Subject: 10x38 fuse link, 4 A gG

Hello,

We sell rail-mounted fuse holders to panel builders and want our own 4 A link to go with them. It protects cables and equipment in control cabinets. Please design a single-use 10x38 cylindrical fuse link, class gG to IEC 60269, for 500 V AC at 50 Hz. It must break 120 kA without bursting or throwing flame.

The holder and the standard fix the outside. The link is 38 ±0.6 mm long. Its end contacts are 10.3 ±0.1 mm across and at most 10.5 mm long. Sprung clips grip the contacts from the side and must touch nothing else. An electrician changes the link by hand, without tools, and must be able to put it in either way round.

It has to carry 6 A for an hour and open within an hour at 8.4 A. The energy figure before arcing must lie between 6 and 90 A²s, so that the link grades with the protection around it. Holders sit side by side, so we want less than 1 W lost in each link at 4 A. Cabinets run from -25 to +60 °C.

We expect to take one million a year. The works cost should stay under €0.30 each, packed, because these links are bought by the box and thrown away once blown.

The plant makes small electrical components on automatic lines. It has no labour for hand fitting, and it can gauge only about one part in ten. It has no equipment for gas-tight sealing.

Please tell us which of these points you can settle by calculation and which will need type tests.

Regards,
Product manager, fuse gear

# The design

**What the link has to survive**

There are three electrical cases.

- Normal current: 4 A for years, with under 1 W lost.
- Overload: 6 A must not open the link, and 8.4 A must.
- Short circuit: up to 120 kA at 500 V, cut off well before the current peaks.

The mechanical case follows from the third. I take the arc's pressure as about 1 MPa, still to be tested. On the 9.6 mm bore of an end cap that gives π/4 × 9.6² × 1 = 72 N pushing each cap off.

**Quenching the arc**

1. **A sand-filled ceramic tube.** An air-filled tube is cheaper, but it has nothing to cool an arc at 120 kA. Quartz sand melts in the arc, takes its heat and sets into an insulating glass. The bore is 5.5 mm and the tube 36.8 mm long, so it holds 0.87 cm³.

2. **Steatite, not alumina.** Alumina is stronger but dearer. The tube is 9.1 mm outside with a 1.8 mm wall. At its weakest section, under the grooves of decision 5, the radii are 2.75 and 4.23 mm, and 1 MPa inside gives about 2.5 MPa of hoop tension. Steatite carries that easily, so the cost aim decides.

**Closing the link without heating the sand**

3. **Two caps at each end.** One cap per end means fewer pieces, but the last element joint is then made blind, against sand. Instead, a windowed inner cap takes the element. The joint is soldered, cleaned and measured in the open, the sand goes in through the same window, and a plain end cap is pressed over it cold.

4. **Four walls share the diameter.** With 0.3 mm copper, 9.1 + 4 × 0.3 = 10.3 mm. With 0.5 mm sheet the tube would shrink to 8.3 mm and its wall to 1.4 mm. The tube stands 0.6 mm below the contacts all round, so the clips touch metal only. The end caps are 8.4 mm long, which covers the inner caps and the grooves and stays under 10.5 mm.

**Keeping the caps on**

5. **Inner cap: a press fit and a rolled rim.** It is 9.05 mm inside on a 9.1 mm tube. The copper yields at about 0.02 mm of stretch, so the wall stress is about 250 MPa and the pressure 250 × 0.3/4.55 = 16 MPa. Over 4.5 mm of length with friction of 0.2, that holds about 400 N. Copper outgrows steatite by about 9 × 10⁻⁶ per kelvin. A rise of 110 K therefore takes 0.009 mm, nearly half of the elastic stretch. Soft copper yields at about a third of that stretch, so the same rise would take all of its grip. So the last 0.6 mm of the rim is rolled in by 30° into a ground groove, which holds hot or cold.

6. **End cap: a press fit alone.** Its 9.6 mm bore goes over an inner cap that the tube has stretched to 9.7 mm. The same sum gives about 400 N. The ceramic under both caps grows less than they do, so a rise of 110 K takes nearly half of that and leaves about 200 N. The cap must stay hard from drawing, because soft copper would lose all of its grip. On these sums a crimp would only add a step. They leave out the copper's creep over years of heat, so the grip must be measured on aged links. If it no longer covers the arc's push, the end cap needs a crimp.

7. **Copper, not brass, for both.** Both caps stay under hoop tension for life, and brass can season-crack in that state.

**Melting at the right current**

8. **A notched copper ribbon.** A plain wire of the same 0.0125 mm² section has 0.037 × 0.0172/0.0125 = 0.051 Ω, which is 0.81 W cold and close to 1 W warm. The ribbon is 0.05 × 1 mm with five necks 0.25 mm wide. The necks' straight parts give 28 mΩ, and the rest brings it to about 35 mΩ, or 0.56 W cold. Silver ribbon would also work, but the cost aim rules it out.

9. **Five necks in series.** All five melt together in a short circuit, so each arc has 500/5 = 100 V to hold. With copper's melting constant of about 10⁵ A²s/mm⁴, 0.0125² × 10⁵ gives about 16 A²s.

10. **Tin on the middle neck.** Copper melts at 1,085 °C, far above what 8.4 A is expected to reach. A 6 mg tin bead melts at 232 °C and dissolves the 0.1 mg of copper lying in it.

11. **Slack at both ends.** A vee 0.5 mm high near each end gives about 0.45 mm in all. Folding the tails and heating then bend the vees instead of pulling the necks, which break at about 2.7 N.

**Making a million a year**

- **Tube:** extruded, cut and fired. One centreless plunge grind gives the outside, rounded ends and grooves. The bore and length stay as fired, so the section is constant.
- **Inner cap:** blanked from strip, drawn twice, ironed and dished in a third draw, pierced, trimmed, tumbled and tinned. The window is pierced after drawing, so that it does not stretch.
- **End cap:** blanked, drawn twice, ironed, trimmed, tumbled and silver plated. The inside corner radius, 1.4 mm, is over four times the sheet's thickness.
- **Element:** ribbon of finished width, notched, bent and beaded from reel to reel. It needs no trimming along its length.
- **Bought:** tin preforms of 6 mg, and dry graded quartz sand.

Seats on both caps are held to ±0.025 mm and gauged one in ten. That leaves at least 0.025 mm of interference on a full-size tube, before plating. A smaller tube leaves less, so its ground diameter still needs a tolerance.

**Order of assembly**

1. Press on both inner caps. The press mandrels key into the windows and keep them in line. Roll the rims into the grooves.
2. Melt the tin bead onto the ribbon.
3. Draw the ribbon through the middle of both windows. The bead is 1 mm high and the window 2.2 mm wide, so it clears by 0.6 mm each side. Lay the ribbon against the straight edges.
4. Cut it off, fold the tails into the dishes, solder, clean and measure resistance.
5. Press on the lower end cap.
6. Fill through the upper window, vibrate, top up, strike off level and brush the rim.
7. Press on the upper end cap, measure again, gauge, print and pack.

**Check against the brief**

- **Length 38 ±0.6 mm:** met. The stack is 36.8 + 4 × 0.3 = 38.0 mm. Firing strays 1%, or ±0.37 mm, and uses most of the allowance.
- **Contact diameter 10.3 ±0.1 mm:** 10.3 mm pressed on, but not yet shown at the extremes. The inner cap's seats alone can shift it by ±0.05 mm. The tube, the end cap's wall and the plating must share the rest. The end cap has one outside diameter from nose to seat, because a nose 0.1 mm smaller would sit at the 10.2 mm limit and small caps would fall below it.
- **Contact length, 10.5 mm at most:** met, 8.4 mm.
- **Clips touch contacts only; either way round; no tools:** met. Both ends are alike.
- **Under 1 W at 4 A:** about 0.7 W warm by estimate, without contact resistance. To be tested.
- **6 A and 8.4 A for an hour:** to be tested. At 6 A the bead should reach about 160 °C, but 215 °C in the hottest case, which is close to tin's melting point. If it melts there, the necks must be wider, and 8.4 A checked again.
- **6 to 90 A²s:** about 16 A²s by calculation. To be tested.
- **120 kA at 500 V without bursting or flame, and class gG as a whole:** to be type-tested.
- **-25 to +60 °C:** the rolled rims are chosen for it, and the end caps keep about half of their grip when hot, before creep. To be tested.
- **One million a year, no hand fitting, one part in ten gauged:** to be tested on the first runs. No step needs hand fitting, but the ±0.025 mm seats must hold with so little gauging. They are the price of having no crimp on the end cap.
- **No gas-tight sealing:** met. As seals, the fits only need to hold sand.
- **€0.30:** not costed. That must be done before release, and the silver plating works against it. Steatite, thin drawn copper, a copper element and cold closing serve it.

design.py (build123d, millimetres) builds the pieces and their assembly, and ends with product, the parts list, where each made piece names the folder of its shop programs. Its other words: bodies: what moves as one, the first standing still; joins: how the copies of a body hold; order: each copy with the way it comes from, and how far; set: formed after fitting; yearly: how many are made in a year; spec: the ratings, loads, sizes and flows of such a product; tools: tool points with their payload; fills: oil, gas, sand, potting or vacuum in a vessel, not drawn; tolerances: datums, sizes and fits that matter, by piece.

FILE: design.py
"""Cylindrical fuse link 10x38, gG, 4 A, 500 V AC, 120 kA."""
from math import cos, pi, radians, sin, tan

from build123d import *


# End caps: the contacts of a 10x38 link to IEC 60269-2 (10.3 +-0.1), gripped by the holder's clips
LENGTH = 38
CAP_D = 10.3
CAP_L = 8.4
CAP_R = 1.7
SHEET = 0.3

# Press fits: the copper caps are drawn at their free sizes; both stretch, and the end cap's seat grows to CAP_D
TUBE_D = CAP_D - 4 * SHEET
INNER_GRIP = 0.05
CAP_GRIP = 0.05  # 0.1 once the tube has stretched the inner cap
CAP_TOL = 0.025  # each way on the ironed seats, before plating
INNER_D = TUBE_D - INNER_GRIP + 2 * SHEET
SEAT_D = INNER_D - CAP_GRIP + 2 * SHEET

# Inner caps: they carry the element and leave the gap at the end caps' mouths
SEAT_L = 6
SEAT_Z = SHEET + SEAT_L  # from here the end cap opens toward its mouth
INNER_R = CAP_R - SHEET
RIM_L = 0.6  # rolled into the tube's groove, it holds the cap hot or cold
RIM_ANGLE = 30
DISH_D = 5.1  # sunk into the bore, it keeps the soldered tail clear of the end cap and funnels the sand
DISH_H = 0.3
WINDOW_W = 2.2  # takes the element with its bead, and the sand
WINDOW_L = 2.8
WINDOW_R = 0.8
EDGE_X = 0.5  # the window's straight edge, which the tail is folded over

# Tube
TUBE_Z = 2 * SHEET
TUBE_L = LENGTH - 2 * TUBE_Z
TUBE_R = INNER_R - SHEET  # leads the inner caps on
BORE_D = 5.5
GROOVE_H = 0.4  # to the point where its flanks would meet
GROOVE_R = 0.5
GROOVE_W = 2 * GROOVE_H / tan(radians(RIM_ANGLE))
GROOVE_Z = SEAT_Z - TUBE_Z

# Element: 35 mOhm cold, 0.0125 mm2 at the necks. The bead reaches about 160 C at 6 A and stays solid;
# at 8.4 A it passes 340 C, and its 6 mg of tin dissolve the 0.1 mg of neck that lie in it
FOIL = 0.05
BAND_W = 1
NECKS = 5  # one arc for each 100 V
NECK_W = 0.25
NECK_L = 4.8
NECK_PITCH = 6
BEAD_D = 1.2
BEAD_H = 1
BEND_R = 0.1
TAIL_L = 1.4
VEE_Z = 16.3  # a vee near each end gives way to folding and to heat, so that the necks aren't pulled
VEE_W = 2
VEE_H = 0.5
BAND_X = EDGE_X - FOIL / 2
KNEE_Z = LENGTH / 2 - SHEET - DISH_H + FOIL / 2

ON_FLOOR = (Align.CENTER, Align.CENTER, Align.MIN)


def make_end_cap():
    with BuildPart() as cap:
        with BuildSketch(Plane.XZ) as section:
            with BuildLine():
                Polyline((0, 0), (SEAT_D / 2, 0), (SEAT_D / 2, SEAT_Z), (CAP_D / 2, CAP_L),
                         (CAP_D / 2 - SHEET, CAP_L), (SEAT_D / 2 - SHEET, SEAT_Z), (SEAT_D / 2 - SHEET, SHEET), (0, SHEET), close=True)
            make_face()
            fillet(section.vertices().group_by(Axis.Y)[1].sort_by(Axis.X)[-1], INNER_R)
            fillet(section.vertices().group_by(Axis.Y)[0].sort_by(Axis.X)[-1], CAP_R)
        revolve(axis=Axis.Z)
    return cap.part


def inner_cup(rolled):
    """The inner cap without its window. Its rim is straight until it sits on the tube."""
    wall, floor, lean = (INNER_D - SHEET) / 2, SHEET / 2, radians(RIM_ANGLE if rolled else 0)
    rim = (wall - RIM_L * sin(lean), SEAT_L + RIM_L * cos(lean))
    with BuildPart() as cup:
        with BuildSketch(Plane.XZ):
            with BuildLine() as middle:
                Polyline((0, floor + DISH_H), (DISH_D / 2 - DISH_H, floor + DISH_H), (DISH_D / 2, floor), (wall, floor), (wall, SEAT_L), rim)
                fillet(middle.vertices().sort_by(Axis.X)[1:3], 1.5 * SHEET)
                fillet(middle.vertices().sort_by_distance((wall, floor))[0], INNER_R - SHEET / 2)
                if rolled:
                    fillet(middle.vertices().sort_by_distance((wall, SEAT_L))[0], 1.5 * SHEET)
            trace(line_width=SHEET)
        revolve(axis=Axis.Z)
    return cup.part


def make_inner_cap(rolled=True):
    with BuildPart() as cap:
        add(inner_cup(rolled))
        with BuildSketch():
            with Locations((EDGE_X - WINDOW_W / 2, 0)):
                RectangleRounded(WINDOW_W, WINDOW_L, WINDOW_R)
        extrude(amount=DISH_H + SHEET, mode=Mode.SUBTRACT)
        fillet(cap.edges(Select.NEW).filter_by(Plane.XY).group_by(Axis.Z)[0], BEND_R)  # the side that the punch enters
    return cap.part


def make_tube():
    with BuildPart() as tube:
        Cylinder(TUBE_D / 2, TUBE_L, align=ON_FLOOR)
        fillet(tube.edges().filter_by(GeomType.CIRCLE), TUBE_R)
        Hole(BORE_D / 2)
        with BuildSketch(Plane.XZ) as grooves:
            with Locations(*[(TUBE_D / 2, z) for z in (GROOVE_Z + GROOVE_W / 2, TUBE_L - GROOVE_Z - GROOVE_W / 2)]):
                Polygon((0, GROOVE_W / 2), (-GROOVE_H, 0), (0, -GROOVE_W / 2), align=None)
            fillet(grooves.vertices().group_by(Axis.X)[0], GROOVE_R)
        revolve(axis=Axis.Z, mode=Mode.SUBTRACT)
    return tube.part


def element_path(folded):
    """The corners of the band's middle line. Its tails are straight until it has been drawn through the tube."""
    tail = [(0, KNEE_Z), (TAIL_L, KNEE_Z)] if folded else [(0, KNEE_Z + TAIL_L)]
    half = [(0, VEE_Z - VEE_W / 2), (-VEE_H, VEE_Z), (0, VEE_Z + VEE_W / 2), *tail]
    return [Vector(x, 0, -z) for x, z in reversed(half)] + [Vector(x, 0, z) for x, z in half]


def make_element(folded=True):
    with BuildPart() as element:
        with BuildLine() as path:
            FilletPolyline(element_path(folded), radius=BEND_R + FOIL / 2)
        with BuildSketch(Plane(path.line @ 0, x_dir=(0, 1, 0), z_dir=path.line % 0)):
            Rectangle(BAND_W, FOIL)
        sweep(path=path.line)
        with BuildSketch(Plane.ZY):
            with GridLocations(NECK_PITCH, BAND_W, NECKS, 2):
                SlotOverall(NECK_L, BAND_W - NECK_W)
        extrude(amount=FOIL, both=True, mode=Mode.SUBTRACT)
    return element.part


def make_tin_spot():
    """A dose of tin, as fluxed and melted into a bead across the middle neck while the band lies on a hot plate."""
    with BuildPart() as bead:
        with Locations((FOIL / 2 - BEAD_H + BEAD_D / 2, 0, 0)):
            Sphere(BEAD_D / 2)
        split(bisect_by=Plane.YZ.offset(FOIL / 2), keep=Keep.BOTTOM)
        Box(FOIL, NECK_W, BEAD_D, mode=Mode.SUBTRACT)
    return bead.part


if __name__ == "__main__":
    end_cap, inner_cap = make_end_cap(), make_inner_cap()
    middle = Location((BAND_X, 0, LENGTH / 2))
    assembly = Compound(children=[
        Location((0, 0, TUBE_Z)) * make_tube(),  # Tube-1
        Location((0, 0, SHEET)) * inner_cap,  # Inner cap-1
        Location((0, 0, LENGTH - SHEET), (180, 0, 0)) * inner_cap,  # Inner cap-2
        middle * make_element(),  # Element-1
        middle * make_tin_spot(),  # Tin spot-1
        Location((0, 0, 0)) * end_cap,  # End cap-1
        Location((0, 0, LENGTH), (180, 0, 0)) * end_cap,  # End cap-2
    ])

product = {
    "name": "Cylindrical fuse link 10x38 gG 4 A",
    "yearly": 1000000,
    "pieces": {
        "Tube": {"folder": "tube", "material": "ceramic steatite", "finish": "#dcd8c8 ceramic"},
        "Inner cap": {"folder": "inner_cap", "material": "copper ETP", "finish": "tin", "set": True},
        "End cap": {"folder": "end_cap", "material": "copper ETP", "finish": "silver"},
        "Element": {"folder": "element", "material": "copper ETP", "finish": "copper", "set": True},
        "Tin spot": {"bought": "tin solder preform 6 mg", "material": "tin", "finish": "tin", "grams": 0.006},
    },
    "bodies": {"fuse": []},
    "joins": [
        ["Tube-1", "Inner cap-1", "press"],  # the caps go round the outside, so the ceramic is in compression
        ["Tube-1", "Inner cap-2", "press"],
        ["Tube-1", "Inner cap-1", "crimp"],  # the rims, rolled into the grooves
        ["Tube-1", "Inner cap-2", "crimp"],
        ["Tin spot-1", "Element-1", "solder"],
        ["Element-1", "Inner cap-1", "solder"],  # fluxed laps in the open dishes, cleaned and measured before the sand goes in
        ["Element-1", "Inner cap-2", "solder"],
        ["Inner cap-1", "End cap-1", "press"],
        ["Inner cap-2", "End cap-2", "press"],
    ],
    "tolerances": {
        "Inner cap": {"features": [{"at": [r, 0, SEAT_L / 2], "size": [-CAP_TOL, CAP_TOL]} for r in (INNER_D / 2 - SHEET, INNER_D / 2)]},
        "End cap": {"features": [{"at": [SEAT_D / 2 - SHEET, 0, SEAT_L / 2], "size": [-CAP_TOL, CAP_TOL]}]},
    },
    "fills": [{"in": "Tube-1", "of": "quartz sand", "litres": round(pi / 4 * BORE_D**2 * TUBE_L / 1e6, 5)}],
    "order": [
        {"put": ["Tube-1"]},
        # The press's two mandrels key into the windows, and so hold them in line
        {"put": ["Inner cap-1"], "from": [0, 0, -1], "travel": CAP_L},
        {"put": ["Inner cap-2"], "from": [0, 0, 1], "travel": CAP_L},
        {"group": "melting strip", "steps": [{"put": ["Element-1"]}, {"put": ["Tin spot-1"], "from": [-1, 0, 0], "travel": BEAD_D}]},
        # A gripper draws it off the reel down the middle of both windows, and lays it against their straight edges
        {"put": ["@melting strip"], "path": [[(BEAD_H - WINDOW_W) / 2, 0, 0], [0, 0, LENGTH + 2 * TAIL_L]]},
        {"put": ["End cap-1"], "from": [0, 0, -1], "travel": CAP_L},
        # The sand is vibrated in here, struck off level with the upper dish and its rim brushed; a fill has no step of its own
        {"put": ["End cap-2"], "from": [0, 0, 1], "travel": CAP_L},
    ],
    "spec": {
        "mates": [["End cap-1", "fuse 10x38"], ["End cap-2", "fuse 10x38"]],
        "swap": {"pull": [0, -1, 0], "grip": "Tube-1", "live": False, "tools": False},
        "size": [CAP_D, CAP_D, LENGTH],
        "volts": 500, "amps": 4, "hz": 50, "ka": 120, "grams": 8, "watts_lost": 0.7,
    },
}
